A university's teaching workshop wants a one-person electric flying machine for indoor demonstrations: in effect a drone big enough to sit in. Students will build, fly and repair it, so anything that breaks should come off with hand tools. We make one a year. The pilot weighs up to 70 kg and we promise five minutes in the air. The hall's permit lists it at 44.4 V nominal and 52.8 kW of installed motor power, so keep to those. Their chargers take 22.2 V packs. If any one battery drops out, it must still hold height and come down under control.

It has to stay within 4.8 m across and 2.2 m high to get into the hall. Six students carry it, so no more than 120 kg with batteries and no pilot. Landings will be clumsy: allow 5 g flat on the floor, and 1.5 g if it comes down on two feet. The belts should hold the pilot at 3 g forward. It lands on a sprung sports floor that mustn't be dented, and it will brush a padded wall at walking pace now and then, which shouldn't put a blade into the padding. The pilot needs a stop within reach, and so does the instructor on the ground, who must also be able to order a landing.

Aim for about €25,000 in materials, bought parts and outside work. We have a general prototype shop with welding, a composites bench, a sewing corner, machine tools and printers, and the usual suppliers for castings, mouldings, sheet work, plating, springs and circuit boards. Show me the layout first, and tell me plainly where it's weak.

---

**How much lift, and from how many rotors**

I size the lift for 174 kg at take-off: 70 kg of pilot and 104 kg of machine. My estimate for the machine is 87 kg, so this leaves room for cables and growth. The weight is 174 × 9.81 = 1,707 N.

Six large rotors would be simplest. Each would need an 8.8 kW motor, though, and when one stops, its opposite must nearly idle to keep balance. Four rotors then carry 427 N each, 1.5 times their hovering load. Many small rotors suit the brief better, and hobby-industry motors of 2.2 kW suit the price. Twenty-four of them make exactly 52.8 kW.

The propellers are 760 mm across, on a triangular grid of 800 mm, so neighbouring tips are 40 mm apart. Six stand round the hub, six at the middles of the hexagon's sides and six at its corners. Six more hang under the corner ones, on inverted motors. At full throttle I expect 127 N from each of the eighteen upper rotors and 95 N from a lower one, which works in the other's wash: 18 × 127 + 6 × 95 = 2,856 N, or 1.7 times the weight. Without the lower six it would be 2,286 N. Losing a third of that with a battery set would leave 1,524 N, less than the weight. The lower rotors therefore stay.

Hovering takes about 2.4 N m at 3,500 rpm from each motor, against 3 N m rated and 4 N m peak. There is no reducer. An upper rotor's 127 N passes through a circlip to one of two 10 × 22 × 6 ball races, a light load for it.

**Batteries that can drop out**

Two 22.2 V packs in series give 44.4 V, and six packs make three sets of eight motors each. They hold 6 × 22.2 × 22 = 2,930 Wh. Hovering should take about 24 kW, so 80% of that lasts 5.9 minutes.

Each corner's control group of four rotors draws on all three sets, and opposite groups draw alike. With one set dead, groups keep three or two rotors, in balance, and lift falls to about 2,856 × 16/24 = 1,904 N, 1.1 times the weight.

Each speed controller is limited to 58 A, so a set never gives more than 8 × 58 = 464 A. That sits under its 500 A fuses and the packs' 550 A. Every controller also has its own 60 A fuse.

**Pilot under the rotors**

With the rotors at deck level the pilot would climb over blades and beams. I put them overhead on six struts, and the pilot on a hexagonal deck below. The seat's surface is at about 641 mm. A sitting height of 950 mm leaves about 220 mm below the hub's bolts. The packs lie under the deck, between the six lower beams.

**Frame: sawn tube and flat plate**

Moulded carbon would be lighter, but it needs moulds for one machine a year, and cut carbon plate costs more than aluminium sheet. The mass limit doesn't demand either. Welding would soften 6061-T6 to roughly half its yield beside each joint, just where the legs are loaded. So the frame is sawn aluminium box tube between laser-cut plates, bolted throughout. A student can replace one leg. Turned sleeves, 262 of them, keep the bolts from crushing tubes and foot cups.

A flat landing at 5 g puts 1,707 × 5/6 = 1,420 N on a foot; I rate it at 1,600 N. The leg is 25 × 70 × 2 mm. At the outermost knee bolt the lever is 449 mm, and the drilled section sees 1,600 × 449 × 38/188,700 = 145 MPa, against 240 at yield. The lower beam has a 3 mm wall: at its M6 deck bolt it sees 1,600 × 760 × 35/231,500 = 184 MPa. With a 2 mm wall that would be 258. At 1 kN upright with 0.5 kN sideways I estimate 205 MPa in leg and beam.

The lower beams stop short of the centre, so deck and tray carry their bending across, with an estimated 16 kN in each sheet per arm. Four M5 bolts and one M6 clamp with about 32 kN, which gives only some 5 kN of friction. Four 8 mm spring pins per sheet and arm take the rest. At the knee, ground shoulder screws in reamed holes do the same job for beam and leg.

The top beams are 6063-T6, 25 × 70 × 1.2 mm. At full thrust a corner lifts with 349 N, 388 mm outside the last gusset bolt. That is 36 MPa in the plain tube and about 42 through the bolt hole. The struts are 25 × 25 × 3 mm and lean outward by 30 degrees, without stays.

The inner and mid-side motors sit on milled saddles, the corner ones on 4 mm plates. Awkward shapes, such as foot cups, fuse boxes, bushes and the stop box, are printed in nylon powder, which needs no tooling.

**Feet and guard**

Each foot is an inflated rubber ball, about 256 mm wide, slung in cloth and webbing under a printed cup. Only cloth touches the floor, and a burst ball is cheap. A coil-spring leg would still need a soft pad.

A rigid hoop round the rotors would be heavy and dent at the first touch. I use a polyester band on two aramid ropes, held by twelve carbon rods. As drawn it stands 28 mm or more outside every propeller in plan. The blades run just above and below its edges, so it is a fender and not a cage.

**Control, and two ways to stop**

An ordinary flight controller flies the machine as a six-rotor craft. A splitter board passes its pulses through twelve fused channels, each serving two speed controllers, so one channel fault stops two rotors at most. The pilot has a radio set; a second receiver takes one on the ground, which isn't counted here.

The pilot's stop is a 40 mm mushroom button on the deck by the right hand. It opens both supply rails of the splitter board, each through its own contact and lead, and all motors cut. A single broken lead opens only one rail and leaves them running. The instructor's box is on a cable that trails from the battery tray. One button opens the same rails through relays, and a second one orders a landing; a cut cable also orders a landing, but loses that stop.

The 48 power wires run inside the lower beams and struts, with printed bushes at the sawn mouths and rubber grommets where they leave.

**Putting it together**

The fuse boxes go on the tray first, then lower beams, deck and pins. Legs and struts slide into the knee plates with the wires drawn in. The feet and gussets follow, and the fuse boxes are closed from below. The rotor frame is built on trestles and lowered into the gussets. Avionics, seat, harness and guard come next. Motor directions and both stops are checked on a bench supply before the propellers go on, and the packs go in last. Each pack slides outward once two straps, its power plug and the lead to its cell alarm are undone.

**Check against the brief**

Width is met at 4.25 m over the rod tips, against 4.8, and height at 1.99 m over the receiver's aerial, against 2.2. Voltage is met at 2 × 22.2 = 44.4 V, with packs that suit the chargers, and installed power at 24 × 2.2 = 52.8 kW. Mass is 87 kg by estimate without cables, 104 with them at the figure used for lift, against 120; it is to be weighed. Lift for a 70 kg pilot, five minutes, and flight on two battery sets hold on paper and are to be tested on a tether, the last with only a tenth in hand. It takes 4 × 1,707/1,904 = 3.6 N m from each motor, above the rated 3, so the machine must then land at once.

The 5 g landing is within yield in leg and beam, but struts, seat and deck have yet to be worked out for it, and the ball and printed cup need a drop test. On two feet 1.5 g means 1,280 N each, inside the foot's upright rating but above the 1 kN it bears with 0.5 kN sideways, so a skidding touchdown isn't covered yet. The struts are the weak place: I estimate 190 MPa at the upper knee bolt under those 1,280 N, and 238 at the full rating, about 1.9 g, which is next to no margin. That is to be tested, and the struts inspected after any tilted landing. With rotors over the pilot's head they mustn't break at 1.5 times the brief's load, yet 1.5 × 190 = 285 MPa exceeds the alloy's tensile strength of 260: they need a larger section.

At 3 g forward a shoulder strap pulls 70 × 9.81 × 3/2 = 1,030 N and bends its rear strut to about 150 MPa, against 240 at yield. Harness arms, tabs, belt bar and anchor still need their sums, and the whole harness still needs a pull test. Wall contact isn't met: I estimate that rotor suction draws the band in by about 55 mm, to within a few millimetres of the mid-side propellers in plan, and that 130 N on one rod tip would reach the blades. Stopping from 1.4 m/s at 130 N takes 174 × 1.4²/(2 × 130) = 1.3 m. The guard must be stiffer, stand further out within the 4.8 m allowed and cover both levels of blades, and then be tested. The inner propellers' tips pass 420 mm from the axis at 1.94 m, where a tall pilot's raised hand can reach them: a screen must go in between. The lower propellers turn 1.76 m above the floor, so nobody may stand near. A net round the flying area must keep people out, and the instructor's cable must reach past it.

The pilot's stop lies 520 to 570 mm from the shoulder, and each pilot must try it strapped in. Both stops and the landing order are provided, and are to be tried before each flight. They remove the pulses, not the 44.4 V; only the pack plugs isolate the batteries. The flight controller is single, so its failure is not covered. With a pilot aboard it needs a second one and an independent changeover. The feet meet the floor only with cloth over soft balls, and marking is to be tested. That a hard landing leaves no dent isn't shown: the pressure under the balls must be worked out and tried on such a floor. Repair with hand tools is met for legs, motors and propellers. A strut's wires need new crimped lugs, the lower beams are also held by pressed pins, and bonded sleeves and sewn cloth need the bench. That falls short of the brief: would the workshop accept it, with made-up spares on the shelf?

Cost is not worked out. Stock tube, flat sheet, printed parts and hobby-grade drives serve it.

To do next, as the model below still lacks these changes:

1. Before release: size struts and guard, add the pilot's screen and the second flight controller, finish the landing and harness sums, rework mass and lift, and work out the cost.
2. Before the first flight: hang the net, with the instructor's cable long enough to pass it.
3. Ask the workshop about repairs.

design.py (build123d, millimetres) builds the pieces and their assembly, and ends with product, the parts list, where each made piece names the folder of its shop programs. Its other words: bodies: what moves as one, the first standing still; joins: how the copies of a body hold; joints: a tree, each at 0 in the pose drawn; cables: drawn only; order: each copy with the way it comes from, and how far; show: about six seconds of the product at work; beside: lies by the product; carries: the load of its use; yearly: how many are made in a year; spec: the ratings, loads, sizes and flows of such a product; drives: what moves each axis; tools: tool points with their payload; balances: it walks, flies, swims or balances. Part 1 of 4:

FILE: design.py
"""A single-seat electric multirotor with 24 propellers.

Six equal arms stand round the upright axis. In an arm's frame x points outward, z up, and y anticlockwise.
The pilot faces -y, and steers with a radio set in his lap; it and the harness are drawn as they lie on him."""
from math import acos, atan, atan2, cos, degrees, hypot, pi, radians, sin, sqrt, tan

from build123d import *


def sind(angle):
    return sin(radians(angle))


def cosd(angle):
    return cos(radians(angle))


def tand(angle):
    return tan(radians(angle))


def polar(radius, angle):
    return radius * cosd(angle), radius * sind(angle)


# ---------------------------------------------------------------- sizes
ARMS = 6
ARM_ANGLE = 360 // ARMS
ROTOR_PITCH = 800
CORNER_R = 2 * ROTOR_PITCH
TOP_Z, LOW_Z = 1858, 556  # centre lines of the top and the lower beams

# Tubes and bolts
BEAM_W, BEAM_H = 25, 70
STRUT_H = 25
WALL, LOWER_WALL, LEG_WALL, STRUT_WALL = 1.2, 3, 2, 3  # top beams, lower beams, legs and struts
# At full thrust a radial beam sees 36 MPa. A foot is rated for 1.6 kN upright (5.6 times its share), or for 1 kN with 0.5 kN sideways:
# the leg then sees 145 or 205 MPa, the lower beam 185 or 205, of 240.
SIDE, HALF = BEAM_W / 2, BEAM_H / 2
M3_HOLE, M4_HOLE, M5_HOLE, M6_HOLE, M8_HOLE = 3.4, 4.5, 5.5, 6.6, 9
SLEEVE_D, SLEEVE_BORE, SLEEVE_HOLE = 9, 6, 9.1  # crush sleeves are bonded flush into both walls, and bear an M5 bolt at 6 N m from plate to plate
BIG_SLEEVE_D, BIG_SLEEVE_BORE, BIG_SLEEVE_HOLE = 10, 6.5, 10.1  # for M6 at 10 N m
FITTED_D, FITTED_PLAY, FITTED_L, FITTED_THREAD = 8, 0.03, 30, 11  # ISO 7379 shoulder screws, in holes reamed H7, carry a knee's moment without friction
KNEE_SLEEVE_D, KNEE_SLEEVE_HOLE = 11, 11.1  # their sleeves are bonded while a knee plate locates them
SLEEVE_CHAMFER = 0.2
GROMMET_HOLE, GROMMET_BORE, GROMMET_D, GROMMET_LIP = 22, 18, 27, 1.5
EXIT_HOLE, EXIT_BORE, EXIT_D = 16, 13, 19  # the struts' grommets
TRIM_T, TRIM_LIP = 1.5, 3  # rubber edging round the openings in sheet
BUSH_L, BUSH_WALL, BUSH_FLANGE, BUSH_PLAY = 8, 1, 2, 0.3  # bushes in the tubes' mouths
TAPPING_HOLE, TAPPING_PILOT = 4, 2.8

# Base
DECK_R, DECK_T, TRAY_T = 333, 2.5, 2
DECK_APOTHEM = DECK_R * cosd(30)
DECK_Z, TRAY_Z = LOW_Z + HALF, LOW_Z - HALF  # the faces that lie on the beams
DECK_TOP = DECK_Z + DECK_T
DECK_BOLTS, DECK_BIG_BOLT = [80, 150, 220, 305], 270
DECK_PINS, PIN_D, PIN_L, PIN_WALL, PIN_CHAMFER = [132, 167, 202, 245], 8, 10, 1.5, 2  # spring pins pass a leg's moment to deck and tray: 16 kN each at the foot's rating
LOWER_FROM, LOWER_TO, LOWER_BEVEL = 60, 444, 30
TRAY_BORE = 108
KNEE_R, KNEE_T, KNEE_FROM = 435, 3, 318
KNEE_LEG, KNEE_STRUT = 215, 200  # length of the plate along leg and strut
KNEE_FILLETS = 100, 165, 150  # under the leg, over the leg, inside the strut
BEAM_BOLTS = [(330, -21), (367, 22), (404, -21), (440, 22)]

# Legs and feet
LEG_DROP = 28
LEG_FROM, LEG_TO, LEG_BEVELS = 27, 570, (25, 30)
LEG_BOLTS = [(32, -21), (56, 22), (93, -21), (129, 22), (165, -21)]
FOOT_BOLTS, CUP_BOLTS = [(507, 21), (533, -21), (557, 21)], [(582, -21), (608, 21)]  # the brackets' bolts through the leg, and through the cup's fin
FOOT_R = 1030
BALL_R, BALL_SIDE_R, BALL_BLEND, BALL_WALL = 128, 100, 50, 1.5  # an oval of two radii that meet at BALL_BLEND degrees
BALL_SHIFT = BALL_R - BALL_SIDE_R
BALL_CROWN_R = BALL_SIDE_R + BALL_SHIFT / cosd(BALL_BLEND)
BALL_CROWN_Z = BALL_SHIFT * tand(BALL_BLEND)
CAP_T, CAP_RIM = 1, -14  # the rim's latitude
HEM_T, HEM_FROM, HEM_TO = 2.2, -20, -12  # the tape round the cap's rim, and its latitudes
VALVE_D, VALVE_LATITUDE = 6, 20  # between two straps, where a pump's needle reaches it
BALL_Z = BALL_CROWN_R - BALL_CROWN_Z + CAP_T
CUP_TOP, CUP_WALL, CUP_LIP = 142, 7, 4  # the dome's height from the ball's centre, and how far its rim stands off the ball
CUP_SKIN, CUP_SOLID, CUP_MOUTH_R, CUP_WEB, CUP_CROSS_PITCH = 1.8, 18, 40, 3, 44  # the dome is hollow between two skins, with webs both ways, and the fin is solid
BRACKET_FROM, BRACKET_H, BRACKET_T, BRACKET_PLAY = 493, 74, 2, 0.3
BRACKET_TOE, BRACKET_NOSE_R, BRACKET_THROAT_R, BRACKET_LAND = 82, 90, 20, 4  # toe and heel stand on the dome, so far from its axis
STRAPS, STRAP_W, STRAP_T, STRAP_FROM, STRAP_BEND_R = 6, 22, 1, -35, 1.5
STRAP_LAP, STRAP_GAP = 36, 0.05  # the end lies back under the strap, and is box-stitched to it
STRAP_BAR, STRAP_SLOT, STRAP_GROOVE = 12, 4, 2.6  # each strap is looped round the rim's bar, through a slot behind it

# Struts and gussets
STRUT_R, STRUT_LEAN = 455, 30  # where its line leaves the lower beam's
STRUT_FROM, STRUT_TO = 58, (TOP_Z - HALF - LOW_Z) / cosd(STRUT_LEAN)
STRUT_FOOT_BOLTS, STRUT_HEAD_BOLTS = [112, 150], [1204, 1262, 1393, 1442]
STRUT_EXITS = [1296, 1322]  # four wires leave by each hole, between the gussets
GUSSET_R, GUSSET_W, GUSSET_T = 1052, 378, 1.2
GUSSET_BOLTS = [(892, 23), (975, -20), (1052, 23), (1143, -20), (1212, 23)]
ESC_W, ESC_L, ESC_H, ESC_PLUG, ESC_SCREWS = 36, 68, 17, 4, 44
ESC_Z, ESC_RS = 1746, [993 + 38 * i for i in range(4)]
LEAD_LANES = [0, -10, 0, 10]  # signal leads, then the leads of the lower, mid-side and upper motor
GUSSET_GROMMETS = [(r + 17, lane) for r, lane in zip(ESC_RS, LEAD_LANES)]
GUSSET_WINDOW, GUSSET_WINDOW_SIZE = (1044, 1665), (56, 26)

# Rotor frame
RADIAL_FROM, RADIAL_TO = 24, CORNER_R + SIDE * tand(30)
SIDE_FROM = SIDE / sind(ARM_ANGLE)
HUB_R, HUB_T, HUB_BOLTS = 100, 3, [38, 60, 82]
CORNER_T, CORNER_NOSE_R, CORNER_ARM, CORNER_WAIST, CORNER_BOLTS = 4, 44, 112, 70, [58, 98]
HUB_GROMMET, MOTOR_GROMMET, CROSS_GROMMET = 170, 175, 130  # from the axis, a motor and a corner
SADDLE_L, SADDLE_W, SADDLE_T, SADDLE_CORNER = 80, 54, 4, 12
LUG_L, LUG_T, LUG_H, LUG_PLAY, SLEEVE_PROUD, SADDLE_BOLT_Z = 18, 3.5, 21, 0.5, 0.7, 23
SADDLE_BOLT_X = 29

# Motors and propellers
MOTOR_D, MOTOR_H, MOTOR_PCD, MOTOR_BASE = 86, 36, 40, 7
MOTOR_LEAD_ANGLE, MOTOR_LEAD_Z = 150, 5
MOTOR_SCREWS = [polar(MOTOR_PCD / 2, 45 + 90 * i) for i in range(4)]
CSK_D = 9  # ISO 10642 M4
SLOTS, POLES, STATOR_D, STATOR_Z, STATOR_H = 24, 28, 76, 12, 13
SHAFT_D, BEARING_D, BEARING_W, BEARING_ZS, TUBE_D = 10, 22, 6, (3, 22), 28  # 6900 bearings
RING_Z, BELL_Z = 9, 29
PROP_D, PROP_PITCH, PROP_HUB_D, PROP_HUB_H, PROP_PCD, SPIGOT_D, SPIGOT_H = 760, 267, 36, 11, 23, 10, 4
PROP_SCREWS = [polar(PROP_PCD / 2, 45 + 90 * i) for i in range(4)]
BLADE = [(12, 24, 9), (28, 28, 8.5), (48, 35, 7.5), (85, 56, 6), (130, 68, 5.2), (190, 65, 4.4), (260, 53, 3.4), (325, 39, 2.4), (362, 26, 1.7), (PROP_D / 2, 10, 1)]  # radius, chord, thickness
PROP_PLATE_D, PROP_PLATE_T, PROP_PLATE_CHAMFER, PROP_SPACER_H = 34, 3, 0.8, 15
SPIGOT_PLAY, SPIGOT_CHAMFER, SPIGOT_RECESS = 0.06, 0.5, 6

# Guard
GUARD_R, BAND_H, BAND_T, BAND_DIP, BAND_NOTCH = 2105, 150, 0.6, 12, 9
BAND_ANGLE = 6.4  # a span's arc. In plan the guard stands 28 or more outside every propeller; the spans are drawn taut, with less belly than in the rotors' suction
TAPE_T, TAPE_NECK, TAPE_DEPTH, TAPE_BACK = 0.5, 5, 17, 10  # 40 mm tape, folded round a rope, laps both faces of a span by 12; sizes from the rope's centre and the span's end
CORNER_LAP = 18  # the tape that joins two spans laps each by so much
ROPE_D, ROPE_BEND, ROPE_HOLE = 3, 11, 4.5
ROPE_Z = (BAND_H + ROPE_D) / 2
ROD_D, ROD_BORE, ROD_L, ROD_SPREAD = 12, 8, 540, 7  # 130 N on one rod's tip would bend it to the blades
TIP_D, TIP_BACK, TIP_NOSE, TIP_SPIGOT, TIP_SPIGOT_D = 10, 12, 20, 20, 7.9
PLUG_L, PLUG_PLAY, ROD_PLAY, NOSE_R = 82, 0.35, 0.2, 42
NOSE_WALL, NOSE_WEB, PLUG_FLANGE = 2.5, 17, 4  # the socket is cored on both sides of the web that holds the rods

# Seat and harness
SEAT_T, SEAT_BOSS_Z, SEAT_BOSS_D, SEAT_SCREW_Z = 5, 622, 28, 634
SEAT_POSTS = [(x, y) for x in (-110, 110) for y in (-70, 130)]
POST_D, POST_CHAMFER = 22, 0.5
SEAT_ROWS = [(-212, 640, 165, 6), (-192, 657, 192, 10), (-150, 664, 203, 18), (-90, 659, 207, 28), (-20, 649, 208, 38), (60, 641, 208, 46), (130, 640, 207, 50), (185, 650, 205, 50),
             (226, 680, 204, 50), (247, 730, 203, 52), (255, 790, 203, 54), (262, 860, 202, 52), (274, 930, 198, 46), (289, 990, 188, 36), (300, 1028, 165, 24), (306, 1048, 120, 12)]  # y, z, half width, rise of the sides
SEAT_VENT, SEAT_VENT_PITCH, SEAT_VENT_Z = (27, 18), 42, 728
BELT_W, BELT_T = 45, 2
BUCKLE = (0, 20, 920)
BUCKLE_D, BUCKLE_H, BUCKLE_LEAN = 74, 22, 20
ANCHOR_T, ANCHOR_W, ANCHOR_TOE, ANCHOR_BACK, ANCHOR_H, ANCHOR_BAR, ANCHOR_CORNER = 3, 60, 16, 21, 40, 9, 6
ANCHOR_SLOT = (48, 7, 1.5)
CROTCH_Y = -130
HARNESS_ARMS, HARNESS_AT, HARNESS_REACH, HARNESS_T, HARNESS_BOLT = (1, 2), 516, 185, 3, 16
HARNESS_ROOT, HARNESS_TIP, HARNESS_HEEL = 58, 28, 16
BAR_W, BAR_H, BAR_L, BAR_THREAD, BAR_DRILLED = 25, 20, 434, 20, 26  # the lap straps' bar behind the seat
BAR_BOLT_X, BAR_Y = polar(DECK_BIG_BOLT, ARM_ANGLE)
TAB_L, TAB_HEAD, TAB_ROOT_R, TAB_SPACER_D = 46, 24, 12, 13
LAP_ANGLE, SHOULDER_ANGLE = 50, 8  # the lap straps pull down and back over the hips

# Supply: a pack lies on the tray in each bay, and its fuse box hangs below. There x runs outward, and z down from the tray
PACK_L, PACK_W, PACK_H = 195, 91, 64
PACK_X, PACK_BACK = DECK_APOTHEM - PACK_W / 2, DECK_APOTHEM - PACK_W
PACK_STRAP_Y, PACK_STRAP_W, PACK_STRAP_T = 84, 16, 1.5
PACK_STOP, PACK_STOP_H = 12, 14
PACK_STOPS = [(PACK_BACK - PACK_STOP / 2, y) for y in (-40, 40)]
NOTCH_X, NOTCH_Y, NOTCH_W = 252, 113, 24  # open to the tray's edge, so that a pack slides in and out with its leads
NOTCH_L = 2 * (DECK_APOTHEM - NOTCH_X) + NOTCH_W
VENT_YS, VENT_SIZE = (-12, 63), (62, 20)
HOLDER_XS, HOLDER_HALVES, HOLDER_T, HOLDER_WALL, HOLDER_PLAY = (119, 166, 191), (59, 86), 8, 2, 0.3
HOLDER_SCREWS, BOSS_D = [(145, -62), (162, 73)], 8
COVER_H, DOME_H, DOME_FROM, DOME_TO, DOME_W = 7, 19, 164, 240, 25  # the dome covers the main fuse
BUS_X, BUS_Z, BUS_W, BUS_T, BUS_FROM, BUS_TO = 176, 12, 16, 8, -77, 82
BUS_TOP = BUS_Z + BUS_T
BUS_FEED_Y, BUS_SCREW_YS = -63, (-49, 76)
LANE_X, LANE_PITCH = 174, 13
LANE_YS = [-39 + LANE_PITCH * i for i in range(8)]  # one for each speed controller of a set
SPARE_Y = LANE_YS[-1] + LANE_PITCH  # for the common ground, or the monitor's lead
BRANCH_HOLES, BRANCH_W, BRANCH_T, BRANCH_BODY = 30, 12, 1, (16, 8)  # MIDI fuse, bolted with M5
FUSE_POST_AF, FUSE_POST_H, FUSE_POST_SUNK, FUSE_POST_PLAY, LEDGE_W = 10, 12, 8, 0.1, 17  # a brass post under each fuse's free end; the holder only keeps it from turning
TERMINAL_SCREW_L, SPRING_WASHER_T, MAIN_WASHER_T = 10, 1.5, 2
RING_T, RING_REACH, RING_BARREL_D = 1, 19, 6
WIRE_Z = BUS_TOP + BRANCH_T + RING_BARREL_D / 2
MAIN_HOLES, MAIN_BLADE, MAIN_BODY = 51, (68, 16, 2), (29, 19, 11)  # MEGA fuse, bolted with M8
LUG_PALM_T, LUG_REACH, LUG_BARREL_D, LUG_ANGLES = 3.5, 42, 14, (52, 80)  # the lug points to the socket's plus pole in even bays, to its minus pole in odd ones
OUTLET_X, OUTLET_Y, OUTLET_W, OUTLET_H, OUTLET_L, OUTLET_GRIP = 250, 49, 56, 26, 46, 28  # the packs' connector
OUTLET_POLE_X, OUTLET_PIN_D, OUTLET_SCREW_X, OUTLET_EAR, OUTLET_EAR_T = 14, 14, 33, 9, 2.5
OUTLET_NOSE, OUTLET_DEPTH, OUTLET_KEY, OUTLET_PLAY, LATCH_W = (51, 21), 20, 5, 0.2, 10
OUTLET_SCREWS = [(s * OUTLET_SCREW_X, -OUTLET_L / 2) for s in (-1, 1)]
ALARM_AT, ALARM_SIZE = (274, -46), (25, 40, 11)
SET_MONITOR_BAY, SET_MONITOR_X, SET_MONITOR_SIZE = 4, 92, (20, 40, 10)
JACK_Y, JACK_HOLE, LINE_PLUG_L = -70, 8.4, 32
POWER_D, PHASE_D, FEED_D, GROUND_D, SWITCH_D, SIGNAL_D, INPUT_D = 3.6, 7, 13, 3, 2.5, 2, 1.5  # wires and leads

# Avionics
BOARD_APOTHEM, BOARD_T, BOARD_HOLE, STANDOFF_D, STANDOFF_H = 58, 1.6, 3.2, 4.2, 12
BOARD_POSTS = [polar(48, a) for a in (30, 150, 210, 330)]
BOARD_INPUT_R, BOARD_INPUT_ANGLES = 19, range(-15, 345, 30)  # a ring of upright sockets, two for each group
BOARD_PLUG_PITCH, BOARD_SERVICE_PITCH = 7.2, 8.5  # between the four sockets for each arm, and between those at its front and back edges
BOARD_SLOTS = [0, 3, 1, 2]  # the sockets of an arm's inner, lower, side and upper rotor, anticlockwise
DAMPERS = [polar(74, a) for a in (30, 150, 210, 330)]
DAMPER_D, DAMPER_H = 12, 26
SHELF_W, SHELF_FRONT, SHELF_BACK, SHELF_T = 176, -104, 84, 2
SHELF_WINDOW, SHELF_WINDOW_SIZE = (0, 62), (40, 22)
BATTERY_SIZE, BATTERY_Y, BATTERY_STRAP_XS = (105, 24, 34), -70, (-24, 24)  # two batteries lie side by side under the same straps
CONTROLLER_SIZE, CONTROLLER_PITCH = (50, 82, 16), (24, 12)
RECEIVER_AT, BUZZER_AT, GPS_AT = (49, 61), (-49, -14), (-46, 61)
MONITOR_AT, MONITOR_SIZE = (49, 18), (25, 20, 9)  # this, the plug and the fuse stand on both sides, one for each battery
XT60_AT, XT60_SIZE, XT60_POLE = (76, -28), (16, 16, 8), 3.6  # each half of an XT60 connector
BLADE_FUSE_AT, BLADE_FUSE_SIZE = (XT60_AT[0] + XT60_POLE, -1), (10, 14, 20)

# Stop box, on the deck under the pilot's right hand, 520 to 570 from his shoulder; x runs forward along the deck's edge
STOP_BAY, STOP_AT, STOP_SIZE, STOP_EAR_X, STOP_EAR_D, STOP_EAR_T = 3, (260, -52), (130, 48, 34), 73, 16, 4
STOP_X, STOP_HOLE, STOP_HEAD_D, STOP_HEAD_H, PANEL = -24, 16.5, 40, 21, 3
FINGER_ROOM, CHEEK_W, CHEEK_H = 18, 34, 16  # two cheeks keep knocks off the button; it stands 5 above them, more than its stroke, and is open at both sides
TOGGLE_X, TOGGLE_HOLE, TOGGLE_H, FENCE_L, STOP_EXIT_Y = 42, 6.5, 21, 30, -14  # the arm switch stands alone, between two fences
STOP_LEAD_XS, STOP_DROPS, STOP_ARMS = (-36, -12), [(176, -66), (176, -36)], (1, 4)  # each stop lead leaves the box, passes the deck under the seat and rises in an arm of its own
LEAD_HOLE, LEAD_BORE, LEAD_GROMMET_D = 8, 5, 12

# Devices on the front strut at the pilot's right; x runs up the strut, z toward the pilot
DEVICE_ARM = 4
GAUGE_AT, RADIO_AT, STATUS_AT = 510, 620, 725
CLAMP_L, CLAMP_W, CLAMP_H, CLAMP_GAP, CLAMP_SCREW_Y, CLAMP_SEAT = 22, 46, 18, 1, 17.5, 8
CLAMP_BORE = BEAM_W + 0.8
GAUGE_L, GAUGE_H, DISPLAY_SIZE, DISPLAY_FLANGE, DISPLAY_SCREW_X = 100, 40, (60, 22, 14), (84, 28, 2), 37
RADIO_L, RADIO_REACH, RADIO_H, RADIO_Y, RADIO_ROOM, RADIO_SCREW_X = 96, 50, 22, -35, 24, 38
PILOT_RECEIVER_SIZE = (40, 20, 10)
STATUS_SIZE, STATUS_OFF, STATUS_SCREEN = (90, 14, 34), (51, 36, 0), (76, 22)  # the flat bar that shows height and flight mode; its middle, from the strut's axis
STATUS_SCREW_XS, STATUS_THREAD, STATUS_EAR, STATUS_EAR_T, STATUS_PLUG_X = (-2, 18), 6, 18, 4, 20
LEAD_PITCH, LEAD_NOTCH = 2.8, (18, 9)  # five thin leads pass under each box, along the strut
STRUT_TIES, BEAM_TIES, TIE_W, TIE_T, TIE_BUNDLE = [260, 420, 860, 1060], [220, 430, 640], 3.6, 1, (17, 3)  # they hold these leads
GROUND_SWITCH = (-1700, -300)  # it lies here until its line is uncoiled and it is carried clear of the guard
GROUND_SWITCH_SIZE = (120, 70, 45)

# Camera, on a spring clamp and a gooseneck on the rear strut at the pilot's right
CAMERA_ARM, CAMERA_AT = 2, 882
JAW_W, JAW_T, JAW_TIP, JAW_PIVOT, JAW_HANDLE, JAW_SPLAY = 28, 11, 26, 30, 78, 32  # lengths from the strut's axis
NECK_D, NECK_BEND, NECK_H, NECK_BEADS, BEAD_D = 14, 30, 145, 6, 19
CAMERA_SIZE, LENS_AT, LENS_D, LENS_H = (72, 34, 58), (17, 33), 30, 8
TRIPOD_D, TRIPOD_PITCH, TRIPOD_DEPTH, TRIPOD_STUD = 6.35, 1.27, 7, 5  # tripod socket, 1/4-20 UNC

# The pilot's radio set, on its lanyard
HANDSET_AT, HANDSET_SIZE, HANDSET_TILT = (0, -155, 805), (190, 160, 50), 8
STICK_X, STICK_Y, STICK_H, GIMBAL_D = 48, -10, 28, 52
EYE_W, EYE_H, EYE_BAR = 30, 14, 4
LANYARD_W, LANYARD_T, LANYARD_FORK, LANYARD_STATION = 18, 1.5, (0, -40, 1010), 5  # its ends lie at that station of the shoulder straps

# ---------------------------------------------------------------- frames
UP, DOWN = Location(), Rot(180, 0, 0)
AHEAD, BEHIND = Rot(-90, 0, 0), Rot(90, 0, 0)  # a piece's z toward +y and -y
LEG = Pos(KNEE_R, 0, LOW_Z) * Rot(0, LEG_DROP, 0)
STRUT = Pos(STRUT_R, 0, LOW_Z) * Rot(0, STRUT_LEAN - 90, 0)
SIDE_BEAM = Pos(CORNER_R, 0, TOP_Z) * Rot(0, 0, 2 * ARM_ANGLE)
FOOT = Pos(FOOT_R, 0, BALL_Z)
JACK = Pos(0, JACK_Y, TRAY_Z - TRAY_T) * DOWN
VALVE = Pos(BALL_SHIFT, 0, 0) * Rot(0, 90 - VALVE_LATITUDE, 0) * Pos(0, 0, BALL_SIDE_R)  # on the ball
RODS = [Pos(GUARD_R, 0, TOP_Z + s * ROPE_Z) * Rot(0, 90 - s * ROD_SPREAD, 0) for s in (1, -1)]  # z along the rod, from the rope


def arm(k):
    return Rot(0, 0, ARM_ANGLE * k)


def bay(k):
    """The space between arm k and the next."""
    return Rot(0, 0, ARM_ANGLE * (k + 0.5))


def under(k):
    """The tray's underside in a bay."""
    return bay(k) * Pos(0, 0, TRAY_Z - TRAY_T) * DOWN


STOP_BOX = bay(STOP_BAY) * Pos(*STOP_AT, DECK_TOP) * Rot(0, 0, 90)


def point(frame, *xyz):
    return (frame * Pos(*xyz)).position


def heading(frame, *xyz):
    return point(frame, *xyz) - frame.position


def side_view(frame, along, off, origin=(0, 0)):
    """Radius and height of a place on the leg or strut, from an origin."""
    p = point(frame, along, 0, off)
    return p.X - origin[0], p.Z - origin[1]


# ---------------------------------------------------------------- holes in the tubes: (mouth, way in, diameter, depth)
def cross_bolt(x, z, d=SLEEVE_HOLE):
    return [((x, SIDE, z), (0, -1, 0), d, BEAM_W + 4)]


def pin_holes(x):
    return [((x, 0, s * HALF), (0, 0, -s), PIN_D, PIN_L) for s in (-1, 1)]


def saddle_bolt(x, z):
    return [((x, SIDE, z), (0, -1, 0), SLEEVE_HOLE, 6), ((x, -SIDE, z), (0, 1, 0), M5_HOLE, 5)]


def upright_bolt(x, d=SLEEVE_HOLE):
    return [((x, 0, HALF), (0, 0, -1), d, BEAM_H + 4)]


def grommet_hole(x, z, side=1):
    return [((x, side * SIDE, z), (0, -side, 0), GROMMET_HOLE, 10)]


def joined(*lists):
    return [item for items in lists for item in items]


SADDLE_BOLTS = [(ROTOR_PITCH + s * SADDLE_BOLT_X, SADDLE_BOLT_Z) for s in (-1, 1)]
RADIAL_SLEEVES = [*HUB_BOLTS, *(CORNER_R - x for x in CORNER_BOLTS)]
SIDE_SLEEVES = [*CORNER_BOLTS, *(CORNER_R - x for x in CORNER_BOLTS)]
ESC_GROMMETS = [(x, z, 1) for x, z in GUSSET_GROMMETS]
OPEN_GROMMETS = [(HUB_GROMMET, 0, 1), (CORNER_R - MOTOR_GROMMET, LEAD_LANES[1], -1), (CORNER_R - CROSS_GROMMET, LEAD_LANES[2], 1), (CORNER_R - MOTOR_GROMMET, LEAD_LANES[3], 1)]
RADIAL_GROMMETS = ESC_GROMMETS + OPEN_GROMMETS
SIDE_GROMMETS = [(CROSS_GROMMET, 0, 1), (ROTOR_PITCH - MOTOR_GROMMET, 0, 1)]
RADIAL_HOLES = joined(*(upright_bolt(x) for x in RADIAL_SLEEVES), *(saddle_bolt(*p) for p in SADDLE_BOLTS), *(cross_bolt(*p) for p in GUSSET_BOLTS),
                      *(grommet_hole(*p) for p in RADIAL_GROMMETS))
SIDE_HOLES = joined(*(upright_bolt(x) for x in SIDE_SLEEVES), *(saddle_bolt(*p) for p in SADDLE_BOLTS), *(grommet_hole(*p) for p in SIDE_GROMMETS))
LOWER_HOLES = joined(*(upright_bolt(x) for x in DECK_BOLTS), upright_bolt(DECK_BIG_BOLT, BIG_SLEEVE_HOLE), *(pin_holes(x) for x in DECK_PINS),
                     *(cross_bolt(*p, KNEE_SLEEVE_HOLE) for p in BEAM_BOLTS))
LEG_HOLES = joined(*(cross_bolt(*p, KNEE_SLEEVE_HOLE) for p in LEG_BOLTS), *(cross_bolt(*p) for p in FOOT_BOLTS))
STRUT_BOLTS = [(x, 0) for x in STRUT_FOOT_BOLTS + STRUT_HEAD_BOLTS]
STRUT_HOLES = joined(*(cross_bolt(*p) for p in STRUT_BOLTS), [((x, 0, STRUT_H / 2), (0, 0, -1), EXIT_HOLE, 9) for x in STRUT_EXITS])
HARNESS_BOLTS = [(HARNESS_AT + s * HARNESS_BOLT, 0) for s in (-1, 1)]
REAR_STRUT_HOLES = STRUT_HOLES + joined(*(cross_bolt(*p) for p in HARNESS_BOLTS))

# Saw cuts: height and wall of the section, then each end as (x, mitre, bevel)
RADIAL_CUT = BEAM_H, WALL, (RADIAL_FROM, 0, 0), (RADIAL_TO, 0, 0)
SIDE_CUT = BEAM_H, WALL, (SIDE_FROM, 30, 0), (CORNER_R - SIDE_FROM, -30, 0)
LOWER_CUT = BEAM_H, LOWER_WALL, (LOWER_FROM, 0, 0), (LOWER_TO, 0, LOWER_BEVEL)
LEG_CUT = BEAM_H, LEG_WALL, (LEG_FROM, 0, LEG_BEVELS[0]), (LEG_TO, 0, LEG_BEVELS[1])
STRUT_CUT = STRUT_H, STRUT_WALL, (STRUT_FROM, 0, 0), (STRUT_TO, 0, -STRUT_LEAN)

ON_BASE = (Align.CENTER, Align.CENTER, Align.MIN)
UNDER_TOP = (Align.CENTER, Align.CENTER, Align.MAX)


def cut_plane(x, mitre, bevel):
    return Plane((x, 0, 0), z_dir=(1, -tand(mitre), -tand(bevel)))


def box_tube(cut, holes):
    height, wall, start, end = cut
    with BuildPart() as tube:
        with BuildSketch(Plane.YZ.offset(start[0] - height)):
            Rectangle(BEAM_W, height)
            Rectangle(BEAM_W - 2 * wall, height - 2 * wall, mode=Mode.SUBTRACT)
        extrude(amount=end[0] - start[0] + 2 * height)
        split(bisect_by=cut_plane(*start), keep=Keep.TOP)
        split(bisect_by=cut_plane(*end), keep=Keep.BOTTOM)
        for mouth, way, d, depth in holes:
            with Locations(Plane(mouth, z_dir=way)):
                Cylinder(d / 2, depth, align=ON_BASE, mode=Mode.SUBTRACT)
    return tube.part


def turned(profile):
    """A solid of revolution about z from (radius, z) corners."""
    with BuildPart() as piece:
        with BuildSketch(Plane.XZ):
            Polygon(*profile, align=None)
        revolve(axis=Axis.Z)
    return piece.part


def corner_near(sketch, x, y):
    return sketch.vertices().sort_by_distance((x, y, 0))[0]


# ---------------------------------------------------------------- tubes
def make_radial_beam():
    return box_tube(RADIAL_CUT, RADIAL_HOLES)


def make_side_beam():
    return box_tube(SIDE_CUT, SIDE_HOLES)


def make_lower_beam():
    return box_tube(LOWER_CUT, LOWER_HOLES)


def make_leg():
    return box_tube(LEG_CUT, LEG_HOLES)


def make_strut():
    return box_tube(STRUT_CUT, STRUT_HOLES)


def make_rear_strut():
    return box_tube(STRUT_CUT, REAR_STRUT_HOLES)


def sleeve(d, bore, length):
    with BuildPart() as piece:
        Cylinder(d / 2, length, align=ON_BASE)
        chamfer(piece.edges().filter_by(GeomType.CIRCLE), SLEEVE_CHAMFER)
        Cylinder(bore / 2, length, align=ON_BASE, mode=Mode.SUBTRACT)
    return piece.part


SHORT_SLEEVE = SLEEVE_D, SLEEVE_BORE, BEAM_W  # each batch is faced to the measured size of its tubes
LONG_SLEEVE = SLEEVE_D, SLEEVE_BORE, BEAM_H
DECK_SLEEVE = BIG_SLEEVE_D, BIG_SLEEVE_BORE, BEAM_H
KNEE_SLEEVE = KNEE_SLEEVE_D, FITTED_D, BEAM_W
TAB_SPACER = TAB_SPACER_D, M8_HOLE, (BEAM_W - ANCHOR_T) / 2
SADDLE_SLEEVE = SLEEVE_D, SLEEVE_BORE, BEAM_W - WALL + LUG_PLAY + LUG_T + SLEEVE_PROUD  # it stands on the far wall, and bears 4 N m


def make_short_sleeve():
    return sleeve(*SHORT_SLEEVE)


def make_long_sleeve():
    return sleeve(*LONG_SLEEVE)


def make_deck_sleeve():
    return sleeve(*DECK_SLEEVE)


def make_knee_sleeve():
    return sleeve(*KNEE_SLEEVE)


def make_saddle_sleeve():
    return sleeve(*SADDLE_SLEEVE)


def make_tab_spacer():
    return sleeve(*TAB_SPACER)


# ---------------------------------------------------------------- plates
KNEE = (KNEE_R, LOW_Z)
KNEE_FITS = [*((x - KNEE_R, z) for x, z in BEAM_BOLTS), *(side_view(LEG, *p, KNEE) for p in LEG_BOLTS)]
KNEE_HOLES = [side_view(STRUT, x, 0, KNEE) for x in STRUT_FOOT_BOLTS]
PIN_SPOTS = [polar(r, ARM_ANGLE * k) for k in range(ARMS) for r in DECK_PINS]
GUSSET = (GUSSET_R, TOP_Z)
GUSSET_HOLES = [*((x - GUSSET_R, z) for x, z in GUSSET_BOLTS), *(side_view(STRUT, x, 0, GUSSET) for x in STRUT_HEAD_BOLTS)]
ESC_HOLES = [(r - GUSSET_R, ESC_Z - TOP_Z + s * ESC_SCREWS / 2) for r in ESC_RS for s in (-1, 1)]
WINDOW_AT = (GUSSET_WINDOW[0] - GUSSET_R, GUSSET_WINDOW[1] - TOP_Z)
CORNER_HOLES = [polar(r, a) for a in (120, 180, 240) for r in CORNER_BOLTS]


def meeting(p, angle, q, other):
    """Where the lines through p and q at these angles cross."""
    run = ((q[0] - p[0]) * sind(other) - (q[1] - p[1]) * cosd(other)) / sind(other - angle)
    return p[0] + run * cosd(angle), p[1] + run * sind(angle)


def make_knee_plate():
    """A fork of three arms: lower beam, leg and strut."""
    edge, strut_edge, rise = HALF - 0.5, STRUT_H / 2 - 0.5, 90 - STRUT_LEAN
    beam = [(KNEE_FROM - KNEE_R, s * edge) for s in (1, -1)]
    leg = [side_view(LEG, KNEE_LEG, s * edge, KNEE) for s in (-1, 1)]
    strut = [side_view(STRUT, KNEE_STRUT, s * strut_edge, KNEE) for s in (-1, 1)]
    crotches = [meeting(beam[1], 0, leg[0], -LEG_DROP), meeting(leg[1], -LEG_DROP, strut[0], rise), meeting(strut[1], rise, beam[0], 0)]
    with BuildPart() as plate:
        with BuildSketch() as outline:
            Polygon(*beam, crotches[0], *leg, crotches[1], *strut, crotches[2], align=None)
            for crotch, radius in zip(crotches, KNEE_FILLETS):
                fillet(corner_near(outline, *crotch), radius)
            fillet([corner_near(outline, *p) for p in beam + leg + strut], 3)
            with Locations(KNEE_HOLES):
                Circle(M5_HOLE / 2, mode=Mode.SUBTRACT)
            with Locations(KNEE_FITS):
                Circle(FITTED_D / 2, mode=Mode.SUBTRACT)
        extrude(amount=KNEE_T)
    return plate.part


def make_gusset():
    with BuildPart() as plate:
        with BuildSketch() as outline:
            Polygon((GUSSET_W / 2, HALF), (-GUSSET_W / 2, HALF), (0, HALF - GUSSET_W * cosd(30)), align=None)
            fillet(outline.vertices(), 6)
            with Locations(GUSSET_HOLES):
                Circle(M5_HOLE / 2, mode=Mode.SUBTRACT)
        extrude(amount=GUSSET_T)
    return plate.part


def make_drive_gusset():
    """The gusset that carries a group's four speed controllers, and lets their wires through."""
    with BuildPart() as plate:
        add(make_gusset())
        with BuildSketch():
            with Locations(ESC_HOLES):
                Circle(M3_HOLE / 2)
            with Locations([(x - GUSSET_R, z) for x, z in GUSSET_GROMMETS]):
                Circle(GROMMET_D / 2 + 1)
            with Locations(WINDOW_AT):
                SlotOverall(*GUSSET_WINDOW_SIZE)
        extrude(amount=GUSSET_T, mode=Mode.SUBTRACT)
    return plate.part


def make_hub_plate():
    with BuildPart() as plate:
        with BuildSketch() as outline:
            RegularPolygon(HUB_R, ARMS)
            fillet(outline.vertices(), 20)
            for r in HUB_BOLTS:
                with PolarLocations(r, ARMS):
                    Circle(M5_HOLE / 2, mode=Mode.SUBTRACT)
        extrude(amount=HUB_T)
    return plate.part


def make_hub_top_plate():
    with BuildPart() as plate:
        add(make_hub_plate())
        with Locations(BOARD_POSTS):
            Hole(STANDOFF_D / 2)
        with Locations(DAMPERS):
            Hole(M3_HOLE / 2)
    return plate.part


def corner_outline():
    """Three arms, over the radial beam and both side beams, round the motor's seat."""
    ends = [[(Rot(0, 0, a) * Pos(CORNER_ARM, s * SIDE)).position for s in (-1, 1)] for a in (120, 180, 240)]
    ends = [[(p.X, p.Y) for p in pair] for pair in ends]
    waists = [polar(CORNER_WAIST, 150), polar(CORNER_WAIST, 210)]
    reach = hypot(*ends[0][0])
    touch = degrees(atan2(ends[0][0][1], ends[0][0][0]) - acos(CORNER_NOSE_R / reach))
    with BuildSketch() as outline:
        with BuildLine():
            Polyline(polar(CORNER_NOSE_R, touch), *ends[0], waists[0], *ends[1], waists[1], *ends[2], polar(CORNER_NOSE_R, -touch))
            ThreePointArc(polar(CORNER_NOSE_R, -touch), (CORNER_NOSE_R, 0), polar(CORNER_NOSE_R, touch))
        make_face()
        fillet([corner_near(outline, *p) for p in waists], 25)
        fillet([corner_near(outline, *p) for pair in ends for p in pair], 4)
        with Locations(CORNER_HOLES):
            Circle(M5_HOLE / 2, mode=Mode.SUBTRACT)
    return outline.sketch


def make_corner_plate():
    with BuildPart() as plate:
        extrude(corner_outline(), amount=CORNER_T, dir=(0, 0, 1))
        with Locations(DOWN):
            with Locations(MOTOR_SCREWS):  # motor base: 4 x M4 on a 40 circle
                CounterSinkHole(M4_HOLE / 2, CSK_D / 2, counter_sink_angle=90)
    return plate.part


def base_hexagon():
    with BuildSketch() as outline:
        RegularPolygon(DECK_R, ARMS)
        fillet(outline.vertices(), 15)
        for r in DECK_BOLTS:
            with PolarLocations(r, ARMS):
                Circle(M5_HOLE / 2, mode=Mode.SUBTRACT)
        with PolarLocations(DECK_BIG_BOLT, ARMS):
            Circle(M6_HOLE / 2, mode=Mode.SUBTRACT)
        with Locations(PIN_SPOTS):
            Circle(PIN_D / 2, mode=Mode.SUBTRACT)
    return outline.sketch


def make_deck():
    with BuildPart() as deck:
        extrude(base_hexagon(), amount=DECK_T)
        with Locations(SEAT_POSTS):
            Hole(M6_HOLE / 2)
        with Locations((0, CROTCH_Y)):
            Hole(M8_HOLE / 2)
        with Locations([Pos(0, 0, -DECK_TOP) * STOP_BOX * Pos(s * STOP_EAR_X, 0) for s in (-1, 1)]):
            Hole(M5_HOLE / 2)
        with Locations([bay(STOP_BAY) * Pos(x, y) for x, y in STOP_DROPS]):
            Hole(LEAD_HOLE / 2)
    return deck.part


def make_battery_tray():
    with BuildPart() as tray:
        extrude(base_hexagon(), amount=TRAY_T)
        with BuildSketch():
            Circle(TRAY_BORE / 2)
            with Locations((0, JACK_Y)):
                Circle(JACK_HOLE / 2)
            with PolarLocations(0, ARMS, ARM_ANGLE / 2):
                with Locations([(x, -y) for x, y in HOLDER_SCREWS]):
                    Circle(TAPPING_HOLE / 2)
                with Locations(PACK_STOPS):
                    RectangleRounded(PACK_STOP + 2 * HOLDER_PLAY, PACK_STOP + 2 * HOLDER_PLAY, 1)
                with Locations([(PACK_BACK - 1.5, s * PACK_STRAP_Y) for s in (-1, 1)]):
                    RectangleRounded(3, PACK_STRAP_W + 4, 1)
                with Locations((DECK_APOTHEM, -NOTCH_Y)):
                    SlotOverall(NOTCH_L, NOTCH_W)
                with Locations([(PACK_X, -y) for y in VENT_YS]):
                    SlotOverall(*VENT_SIZE)
        extrude(amount=TRAY_T, mode=Mode.SUBTRACT)
    return tray.part


def make_avionics_tray():
    with BuildPart() as tray:
        with BuildSketch():
            with Locations((0, (SHELF_FRONT + SHELF_BACK) / 2)):
                RectangleRounded(SHELF_W, SHELF_BACK - SHELF_FRONT, 18)
            with Locations(DAMPERS):
                Circle(M3_HOLE / 2, mode=Mode.SUBTRACT)
            with Locations(SHELF_WINDOW):
                SlotOverall(*SHELF_WINDOW_SIZE, mode=Mode.SUBTRACT)
            with Locations([(x, BATTERY_Y + s * (BATTERY_SIZE[1] + 1.5)) for x in BATTERY_STRAP_XS for s in (-1, 1)]):
                RectangleRounded(PACK_STRAP_W + 4, 3, 1, mode=Mode.SUBTRACT)
        extrude(amount=SHELF_T)
    return tray.part


def make_harness_arm():
    """Stands square to a rear strut (x), and holds a shoulder strap at its tip."""
    with BuildPart() as plate:
        with BuildSketch() as outline:
            root, tip, end = HARNESS_ROOT / 2, HARNESS_TIP / 2, HARNESS_REACH + HARNESS_TIP / 2
            Polygon((-root, -HARNESS_HEEL), (root, -HARNESS_HEEL), (root, 30), (tip, end), (-tip, end), (-root, 30), align=None)
            fillet(outline.vertices(), 9)
            with Locations((-HARNESS_BOLT, 0), (HARNESS_BOLT, 0)):
                Circle(M5_HOLE / 2, mode=Mode.SUBTRACT)
            with Locations((0, HARNESS_REACH)):
                Circle(M8_HOLE / 2, mode=Mode.SUBTRACT)
        extrude(amount=HARNESS_T)
    return plate.part


def make_belt_anchor():
    with BuildPart() as anchor:
        with BuildSketch(Plane.XZ) as section:
            inner = ANCHOR_T - ANCHOR_BACK
            Polygon((ANCHOR_TOE, 0), (ANCHOR_TOE, ANCHOR_T), (inner, ANCHOR_T), (inner, ANCHOR_H), (-ANCHOR_BACK, ANCHOR_H), (-ANCHOR_BACK, 0), align=None)
            fillet(corner_near(section, inner, ANCHOR_T), ANCHOR_T)
            fillet(corner_near(section, -ANCHOR_BACK, 0), 2 * ANCHOR_T)
        extrude(amount=ANCHOR_W / 2, both=True)
        fillet(anchor.edges().filter_by(Axis.Z).group_by(Axis.X)[-1] + anchor.edges().filter_by(Axis.X).group_by(Axis.Z)[-1], ANCHOR_CORNER)
        Hole(M8_HOLE / 2)
        with BuildSketch(Plane.YZ):  # for 45 mm webbing
            with Locations((0, ANCHOR_H - ANCHOR_BAR - ANCHOR_SLOT[1] / 2)):
                RectangleRounded(*ANCHOR_SLOT)
        extrude(amount=-ANCHOR_BACK, mode=Mode.SUBTRACT)
    return anchor.part


def make_strap_tab():
    """Joins a strap, which pulls along x, to an M8 bolt."""
    shoulder = (TAB_L - TAB_HEAD, ANCHOR_W / 2)
    touch = degrees(atan2(shoulder[1], shoulder[0]) + acos(TAB_ROOT_R / hypot(*shoulder)))
    corners = [shoulder, (TAB_L, ANCHOR_W / 2), (TAB_L, -ANCHOR_W / 2), (shoulder[0], -ANCHOR_W / 2)]
    with BuildPart() as tab:
        with BuildSketch() as outline:
            with BuildLine():
                Polyline(polar(TAB_ROOT_R, touch), *corners, polar(TAB_ROOT_R, -touch))
                ThreePointArc(polar(TAB_ROOT_R, -touch), (-TAB_ROOT_R, 0), polar(TAB_ROOT_R, touch))
            make_face()
            fillet([corner_near(outline, *p) for p in corners], ANCHOR_CORNER)
            Circle(M8_HOLE / 2, mode=Mode.SUBTRACT)
            with Locations((TAB_L - ANCHOR_BAR - ANCHOR_SLOT[1] / 2, 0)):  # for 45 mm webbing
                RectangleRounded(*ANCHOR_SLOT, rotation=90, mode=Mode.SUBTRACT)
        extrude(amount=ANCHOR_T, dir=(0, 0, 1))
    return tab.part


# ---------------------------------------------------------------- machined pieces
SADDLE_GAP = BEAM_W + LUG_PLAY
SADDLE_GRIP = SADDLE_GAP + 2 * LUG_T


def make_motor_saddle():
    """Sits astride a beam, whose top is z = 0. The bolts clamp the lugs on -y to its wall; their sleeves pass through those on +y, which have the play."""
    with BuildPart() as saddle:
        with BuildSketch():
            RectangleRounded(SADDLE_L, SADDLE_W, SADDLE_CORNER)
        extrude(amount=SADDLE_T)
        with BuildSketch():
            with Locations((0, LUG_PLAY / 2)):
                with GridLocations(2 * SADDLE_BOLT_X, SADDLE_GAP + LUG_T, 2, 2):
                    Rectangle(LUG_L, LUG_T)
        extrude(amount=-LUG_H)
        with Locations([Pos(s * SADDLE_BOLT_X, 0, SADDLE_BOLT_Z - HALF) * AHEAD for s in (-1, 1)]):
            Cylinder(M5_HOLE / 2, SADDLE_W, mode=Mode.SUBTRACT)
            Cylinder(SLEEVE_HOLE / 2, SADDLE_W, align=ON_BASE, mode=Mode.SUBTRACT)
        with Locations(DOWN):
            with Locations(MOTOR_SCREWS):  # motor base: 4 x M4 on a 40 circle
                CounterSinkHole(M4_HOLE / 2, CSK_D / 2, counter_sink_angle=90)
    return saddle.part


def make_propeller_plate():
    with BuildPart() as plate:
        Cylinder(PROP_PLATE_D / 2, PROP_PLATE_T, align=ON_BASE)
        chamfer(plate.edges().sort_by(Axis.Z)[-1], PROP_PLATE_CHAMFER)
        Hole(SPIGOT_D / 2)
        with Locations(PROP_SCREWS):
            Hole(M3_HOLE / 2)
    return plate.part


def make_propeller_spacer():
    """Takes the motor's spigot below, and repeats it above. It sets a corner's propellers 27 clear of the guard's rods."""
    with BuildPart() as spacer:
        Cylinder(PROP_PLATE_D / 2, PROP_SPACER_H, align=ON_BASE)
        Cylinder((SPIGOT_D - SPIGOT_PLAY) / 2, PROP_SPACER_H + SPIGOT_H, align=ON_BASE)
        chamfer(spacer.edges().sort_by(Axis.Z)[-1], SPIGOT_CHAMFER)
        Cylinder(SPIGOT_D / 2, SPIGOT_RECESS, align=ON_BASE, mode=Mode.SUBTRACT)
        Cone(SPIGOT_D / 2 + SPIGOT_CHAMFER, SPIGOT_D / 2, SPIGOT_CHAMFER, align=ON_BASE, mode=Mode.SUBTRACT)
        with Locations(PROP_SCREWS):
            Hole(M3_HOLE / 2)
    return spacer.part


TIP_PROFILE = [(0, TIP_NOSE), (TIP_D / 2 - 2, TIP_NOSE), (TIP_D / 2, TIP_NOSE - 4), (TIP_D / 2, -TIP_BACK), (TIP_SPIGOT_D / 2, -TIP_BACK),
               (TIP_SPIGOT_D / 2, 0.5 - TIP_BACK - TIP_SPIGOT), (TIP_SPIGOT_D / 2 - 0.5, -TIP_BACK - TIP_SPIGOT), (0, -TIP_BACK - TIP_SPIGOT)]


def make_rod_tip():
    """Bonded into a guard rod; the rope runs through its eye."""
    with BuildPart() as tip:
        add(turned(TIP_PROFILE))
        with Locations(AHEAD):
            Cylinder(ROPE_HOLE / 2, 2 * TIP_D, mode=Mode.SUBTRACT)
    return tip.part


POST_H = SEAT_BOSS_Z - DECK_TOP


def make_seat_post():
    with BuildPart() as post:
        Cylinder(POST_D / 2, POST_H, align=ON_BASE)
        chamfer(post.edges().filter_by(GeomType.CIRCLE), POST_CHAMFER)
        Hole(3)  # M6 through
    return post.part


def make_belt_bar():
    """Lies across the deck under its two rear M6 bolts, and takes a lap strap at each end."""
    with BuildPart() as bar:
        Box(BAR_L, BAR_W, BAR_H)
        with GridLocations(2 * BAR_BOLT_X, 0, 2, 1):
            Hole(M6_HOLE / 2)
        with Locations([Pos(s * BAR_L / 2, 0) * Rot(0, -s * 90, 0) for s in (-1, 1)]):  # M8
            add(turned([(0, 0), (4, 0), (4, BAR_THREAD), (3.4, BAR_THREAD), (3.4, BAR_DRILLED - 2), (0, BAR_DRILLED)]), mode=Mode.SUBTRACT)
    return bar.part


BUS_TAPS = [(LANE_X - BUS_X, y) for y in (*LANE_YS, SPARE_Y)]
BUS_HOLES = [(0, BUS_FEED_Y, M8_HOLE), *((0, y, TAPPING_HOLE) for y in BUS_SCREW_YS)]


def make_fuse_post():
    """One screw clamps a wire's lug and a fuse's blade on its face, so that no plastic lies in the joint."""
    with BuildPart() as post:
        with BuildSketch():
            RegularPolygon(FUSE_POST_AF / 2, 6, major_radius=False)
        extrude(amount=FUSE_POST_H)
        Hole(2.5)  # M5 through
    return post.part

def make_distribution_block():
    """One pole of a battery set: the main fuse's bolt at one end, and an M5 thread for each wire's fuse or lug."""
    with BuildPart() as block:
        with Locations((0, (BUS_FROM + BUS_TO) / 2)):
            Box(BUS_W, BUS_TO - BUS_FROM, BUS_T, align=ON_BASE)
        with Locations(BUS_TAPS):
            Hole(2.5)
        for x, y, d in BUS_HOLES:
            with Locations((x, y)):
                Hole(d / 2)
    return block.part


# ---------------------------------------------------------------- printed pieces
def ball_section(offset, to=90):
    """The ball's half section, grown by offset, from its lowest point up to a latitude."""
    def side(angle):
        x, z = polar(BALL_SIDE_R + offset, angle)
        return x + BALL_SHIFT, z

    pole = BALL_CROWN_R - BALL_CROWN_Z + offset
    top = min(to, BALL_BLEND)
    with BuildSketch(Plane.XZ) as section:
        with BuildLine():
            RadiusArc((0, -pole), side(-BALL_BLEND), -(BALL_CROWN_R + offset))
            ThreePointArc(side(-BALL_BLEND), side((top - BALL_BLEND) / 2), side(top))
            if to > BALL_BLEND:
                RadiusArc(side(top), (0, pole), -(BALL_CROWN_R + offset))
                Line((0, pole), (0, -pole))
            else:
                Polyline(side(top), (0, side(top)[1]), (0, -pole))
        make_face()
    return section.sketch


def cup_rim(along, out):
    """A place in the cup's section: up the ball from the rim, and out from the ball."""
    x, z = polar(BALL_SIDE_R + out, BALL_BLEND)
    return BALL_SHIFT + x - along * sind(BALL_BLEND), z + along * cosd(BALL_BLEND)


DOME_FOOT = cup_rim(STRAP_BAR, CUP_WALL)
DOME_R = (DOME_FOOT[0] ** 2 + (CUP_TOP - DOME_FOOT[1]) ** 2) / (2 * (CUP_TOP - DOME_FOOT[1]))
DOME_CENTRE = (0, CUP_TOP - DOME_R)
BRACKET_SEAT_R = DOME_R - 1.5  # the floor of the grooves in which the brackets stand


def on_leg(along, off):
    """A place on the leg, seen from the side with the ball's centre as origin."""
    return side_view(LEG, along, off, (FOOT_R, BALL_Z))


def bracket_outline():
    """Runs down the leg, and rounds off into the dome."""
    mouth = [on_leg(BRACKET_FROM, s * BRACKET_H / 2) for s in (1, -1)]
    level = DOME_CENTRE[1] + sqrt(BRACKET_SEAT_R ** 2 - BRACKET_TOE ** 2)
    toe, heel = (BRACKET_TOE + BRACKET_LAND, level), (-BRACKET_TOE - BRACKET_LAND, level)
    nose, throat = meeting(mouth[0], -LEG_DROP, toe, 113), meeting(mouth[1], -LEG_DROP, heel, 90)
    with BuildSketch() as outline:
        Polygon(*mouth, throat, heel, toe, nose, align=None)
        fillet(corner_near(outline, *nose), BRACKET_NOSE_R)
        fillet(corner_near(outline, *throat), BRACKET_THROAT_R)
        fillet([corner_near(outline, *p) for p in mouth], 3)
    return outline.sketch


def make_foot_bracket():
    """One of two flat plates that are bolted to the leg's end, and stand astride the cup's fin on its dome."""
    with BuildPart() as plate:
        with BuildSketch():
            add(bracket_outline())
            with Locations(DOME_CENTRE):
                Circle(BRACKET_SEAT_R, mode=Mode.SUBTRACT)
            with Locations([on_leg(*p) for p in FOOT_BOLTS + CUP_BOLTS]):
                Circle(M5_HOLE / 2, mode=Mode.SUBTRACT)
        extrude(amount=BRACKET_T)
    return plate.part


def make_foot_cup():
    """A hollow dome that sits on the ball, with a slot for each strap, and a fin that carries on the leg's line between the brackets."""
    outline, bolts, groove = bracket_outline(), [on_leg(*p) for p in CUP_BOLTS], BRACKET_T + BRACKET_PLAY
    with BuildSketch() as fin:
        add(outline)
        split(bisect_by=Plane((*on_leg(LEG_TO + BRACKET_PLAY, 0), 0), z_dir=(*polar(1, -LEG_DROP - LEG_BEVELS[1]), 0)))
    with BuildPart() as hollow:  # it opens to the ball's crown, where the powder runs out
        with Locations(Pos(0, 0, DOME_CENTRE[1])):
            Sphere(DOME_R - CUP_SKIN)
        revolve(ball_section(CUP_SKIN), axis=Axis.Z, mode=Mode.SUBTRACT)
        Cylinder(cup_rim(CUP_SOLID, 0)[0], 2 * CUP_TOP, mode=Mode.INTERSECT)
        Cylinder(CUP_MOUTH_R, cup_rim(0, 0)[1] + CUP_MOUTH_R, align=ON_BASE)
        with GridLocations(0, BEAM_W + BRACKET_T, 1, 2):  # a web under each bracket
            Box(2 * DOME_R, CUP_WEB, 2 * CUP_TOP, mode=Mode.SUBTRACT)
        with GridLocations(CUP_CROSS_PITCH, 0, 2, 1):  # two webs across them take a sideways landing from the fin to the rim
            Box(CUP_WEB, 2 * DOME_R, 2 * CUP_TOP, mode=Mode.SUBTRACT)
    with BuildPart() as cup:
        with BuildSketch(Plane.XZ):
            with BuildLine():
                Polyline((0, CUP_TOP), (0, cup_rim(0, -1)[1]), cup_rim(0, -1), cup_rim(0, CUP_LIP), DOME_FOOT)
                RadiusArc(DOME_FOOT, (0, CUP_TOP), -DOME_R)
            make_face()
        revolve(axis=Axis.Z)
        extrude(Plane.XZ * fin.sketch, amount=SIDE, both=True)
        for start in (SIDE, -SIDE - groove):
            with BuildSketch(Plane.XZ.offset(start)):
                add(outline)
                with Locations(DOME_CENTRE):
                    Circle(BRACKET_SEAT_R, mode=Mode.SUBTRACT)
            extrude(amount=groove, mode=Mode.SUBTRACT)
        revolve(ball_section(0), axis=Axis.Z, mode=Mode.SUBTRACT)
        add(hollow.part, mode=Mode.SUBTRACT)
        with BuildSketch(Plane.XZ):
            back = STRAP_BAR + STRAP_SLOT
            Polygon(*(cup_rim(*p) for p in ((-5, -4), (-5, STRAP_GROOVE), (STRAP_BAR, STRAP_GROOVE), (STRAP_BAR, 2 * CUP_WALL), (back, 2 * CUP_WALL), (back, -4))), align=None)
        slot = extrude(amount=STRAP_W / 2 + 1, both=True, mode=Mode.PRIVATE)
        with PolarLocations(0, STRAPS, 180 / STRAPS):
            add(slot, mode=Mode.SUBTRACT)
        with Locations([Pos(x, 0, z) * AHEAD for x, z in bolts]):
            Cylinder(SLEEVE_D / 2 + ROD_PLAY, 2 * BEAM_W, mode=Mode.SUBTRACT)
    return cup.part


def make_rod_socket():
    """Plugs the radial beam's end, rounds off the corner, and holds two guard rods."""
    end, height = RADIAL_TO - CORNER_R, BEAM_H - 2 * PLUG_PLAY
    with BuildPart() as socket:
        with BuildSketch() as nose:
            Circle(NOSE_R)
            x, y = polar(3 * NOSE_R, 120)
            Polygon((end, -SIDE - 0.5), (end, SIDE + 0.5), (end + x, SIDE + 0.5 + y), (end + x, -SIDE - 0.5 - y), align=None, mode=Mode.SUBTRACT)
        extrude(amount=height / 2, both=True)
        with BuildSketch():
            add(nose.sketch)
            offset(amount=-NOSE_WALL)
            Rectangle(2 * NOSE_R, NOSE_WEB, mode=Mode.SUBTRACT)
        extrude(amount=height / 2, both=True, mode=Mode.SUBTRACT)
        with Locations((end - PLUG_L / 2, 0, 0)):
            Box(PLUG_L, BEAM_W - 2 * (WALL + PLUG_PLAY), height - 2 * WALL)
        chamfer(socket.faces().sort_by(Axis.X)[0].edges(), 1)
        with Locations([(end - PLUG_L / 2, s * (NOSE_WEB + BEAM_W) / 2, 0) for s in (-1, 1)]):
            Box(PLUG_L - 2 * PLUG_FLANGE, BEAM_W, height - 2 * (WALL + PLUG_FLANGE), mode=Mode.SUBTRACT)
        with Locations((-CORNER_BOLTS[0], 0, 0)):
            Hole(SLEEVE_D / 2 + PLUG_PLAY)
        with Locations([Pos(-CORNER_R, 0, -TOP_Z) * rod * Pos(0, 0, -TIP_BACK - ROD_L) for rod in RODS]):
            Cylinder(ROD_D / 2 + ROD_PLAY, PLUG_L + 10, align=ON_BASE, mode=Mode.SUBTRACT)
    return socket.part


FUSE = Pos(BUS_X, BUS_FEED_Y, BUS_TOP)
LUGS = [FUSE * Pos(MAIN_HOLES, 0, MAIN_BLADE[2] + LUG_PALM_T) * Rot(0, 0, angle) * DOWN for angle in LUG_ANGLES]  # each lies on its back, with the barrel toward the tray
OUTLET = Pos(OUTLET_X, OUTLET_Y, HOLDER_T)
BRANCH_X = LANE_X - BRANCH_HOLES
LEDGE_Z = BUS_TOP - FUSE_POST_H + FUSE_POST_SUNK


def fuse_box_outline(inset=0):
    (near, bend, far), (narrow, wide) = HOLDER_XS, HOLDER_HALVES
    with BuildSketch() as outline:
        annex = [(x, BUS_FEED_Y + s * DOME_W / 2) for x, s in ((far, -1), (DOME_TO, -1), (DOME_TO, 1), (far, 1))]
        Polygon((near, -narrow), (bend, -wide), (far, -wide), *annex, (far, wide), (bend, wide), (near, narrow), align=None)
        fillet(outline.vertices(), 4)
        if inset:
            offset(amount=-inset)
    return outline.sketch


def wire_gates():
    """Half in the holder's wall and half in the cover's, which hold the wires between them."""
    with BuildPart() as gates:
        with BuildSketch(Plane.YZ.offset(HOLDER_XS[0])):
            with Locations([(y, WIRE_Z) for y in LANE_YS]):
                Circle(POWER_D / 2 + 0.1)
            with Locations((SPARE_Y, WIRE_Z)):
                SlotOverall(10, 4)
        extrude(amount=BRANCH_X - HOLDER_XS[0])
        with Locations([lug * Pos(0, 0, LUG_PALM_T / 2) for lug in LUGS]):  # for the neck of the main fuse's lug
            Box(LUG_REACH / 2, LUG_BARREL_D - 2, LUG_PALM_T + 1, align=(Align.MIN, Align.CENTER, Align.CENTER))
    return gates.part
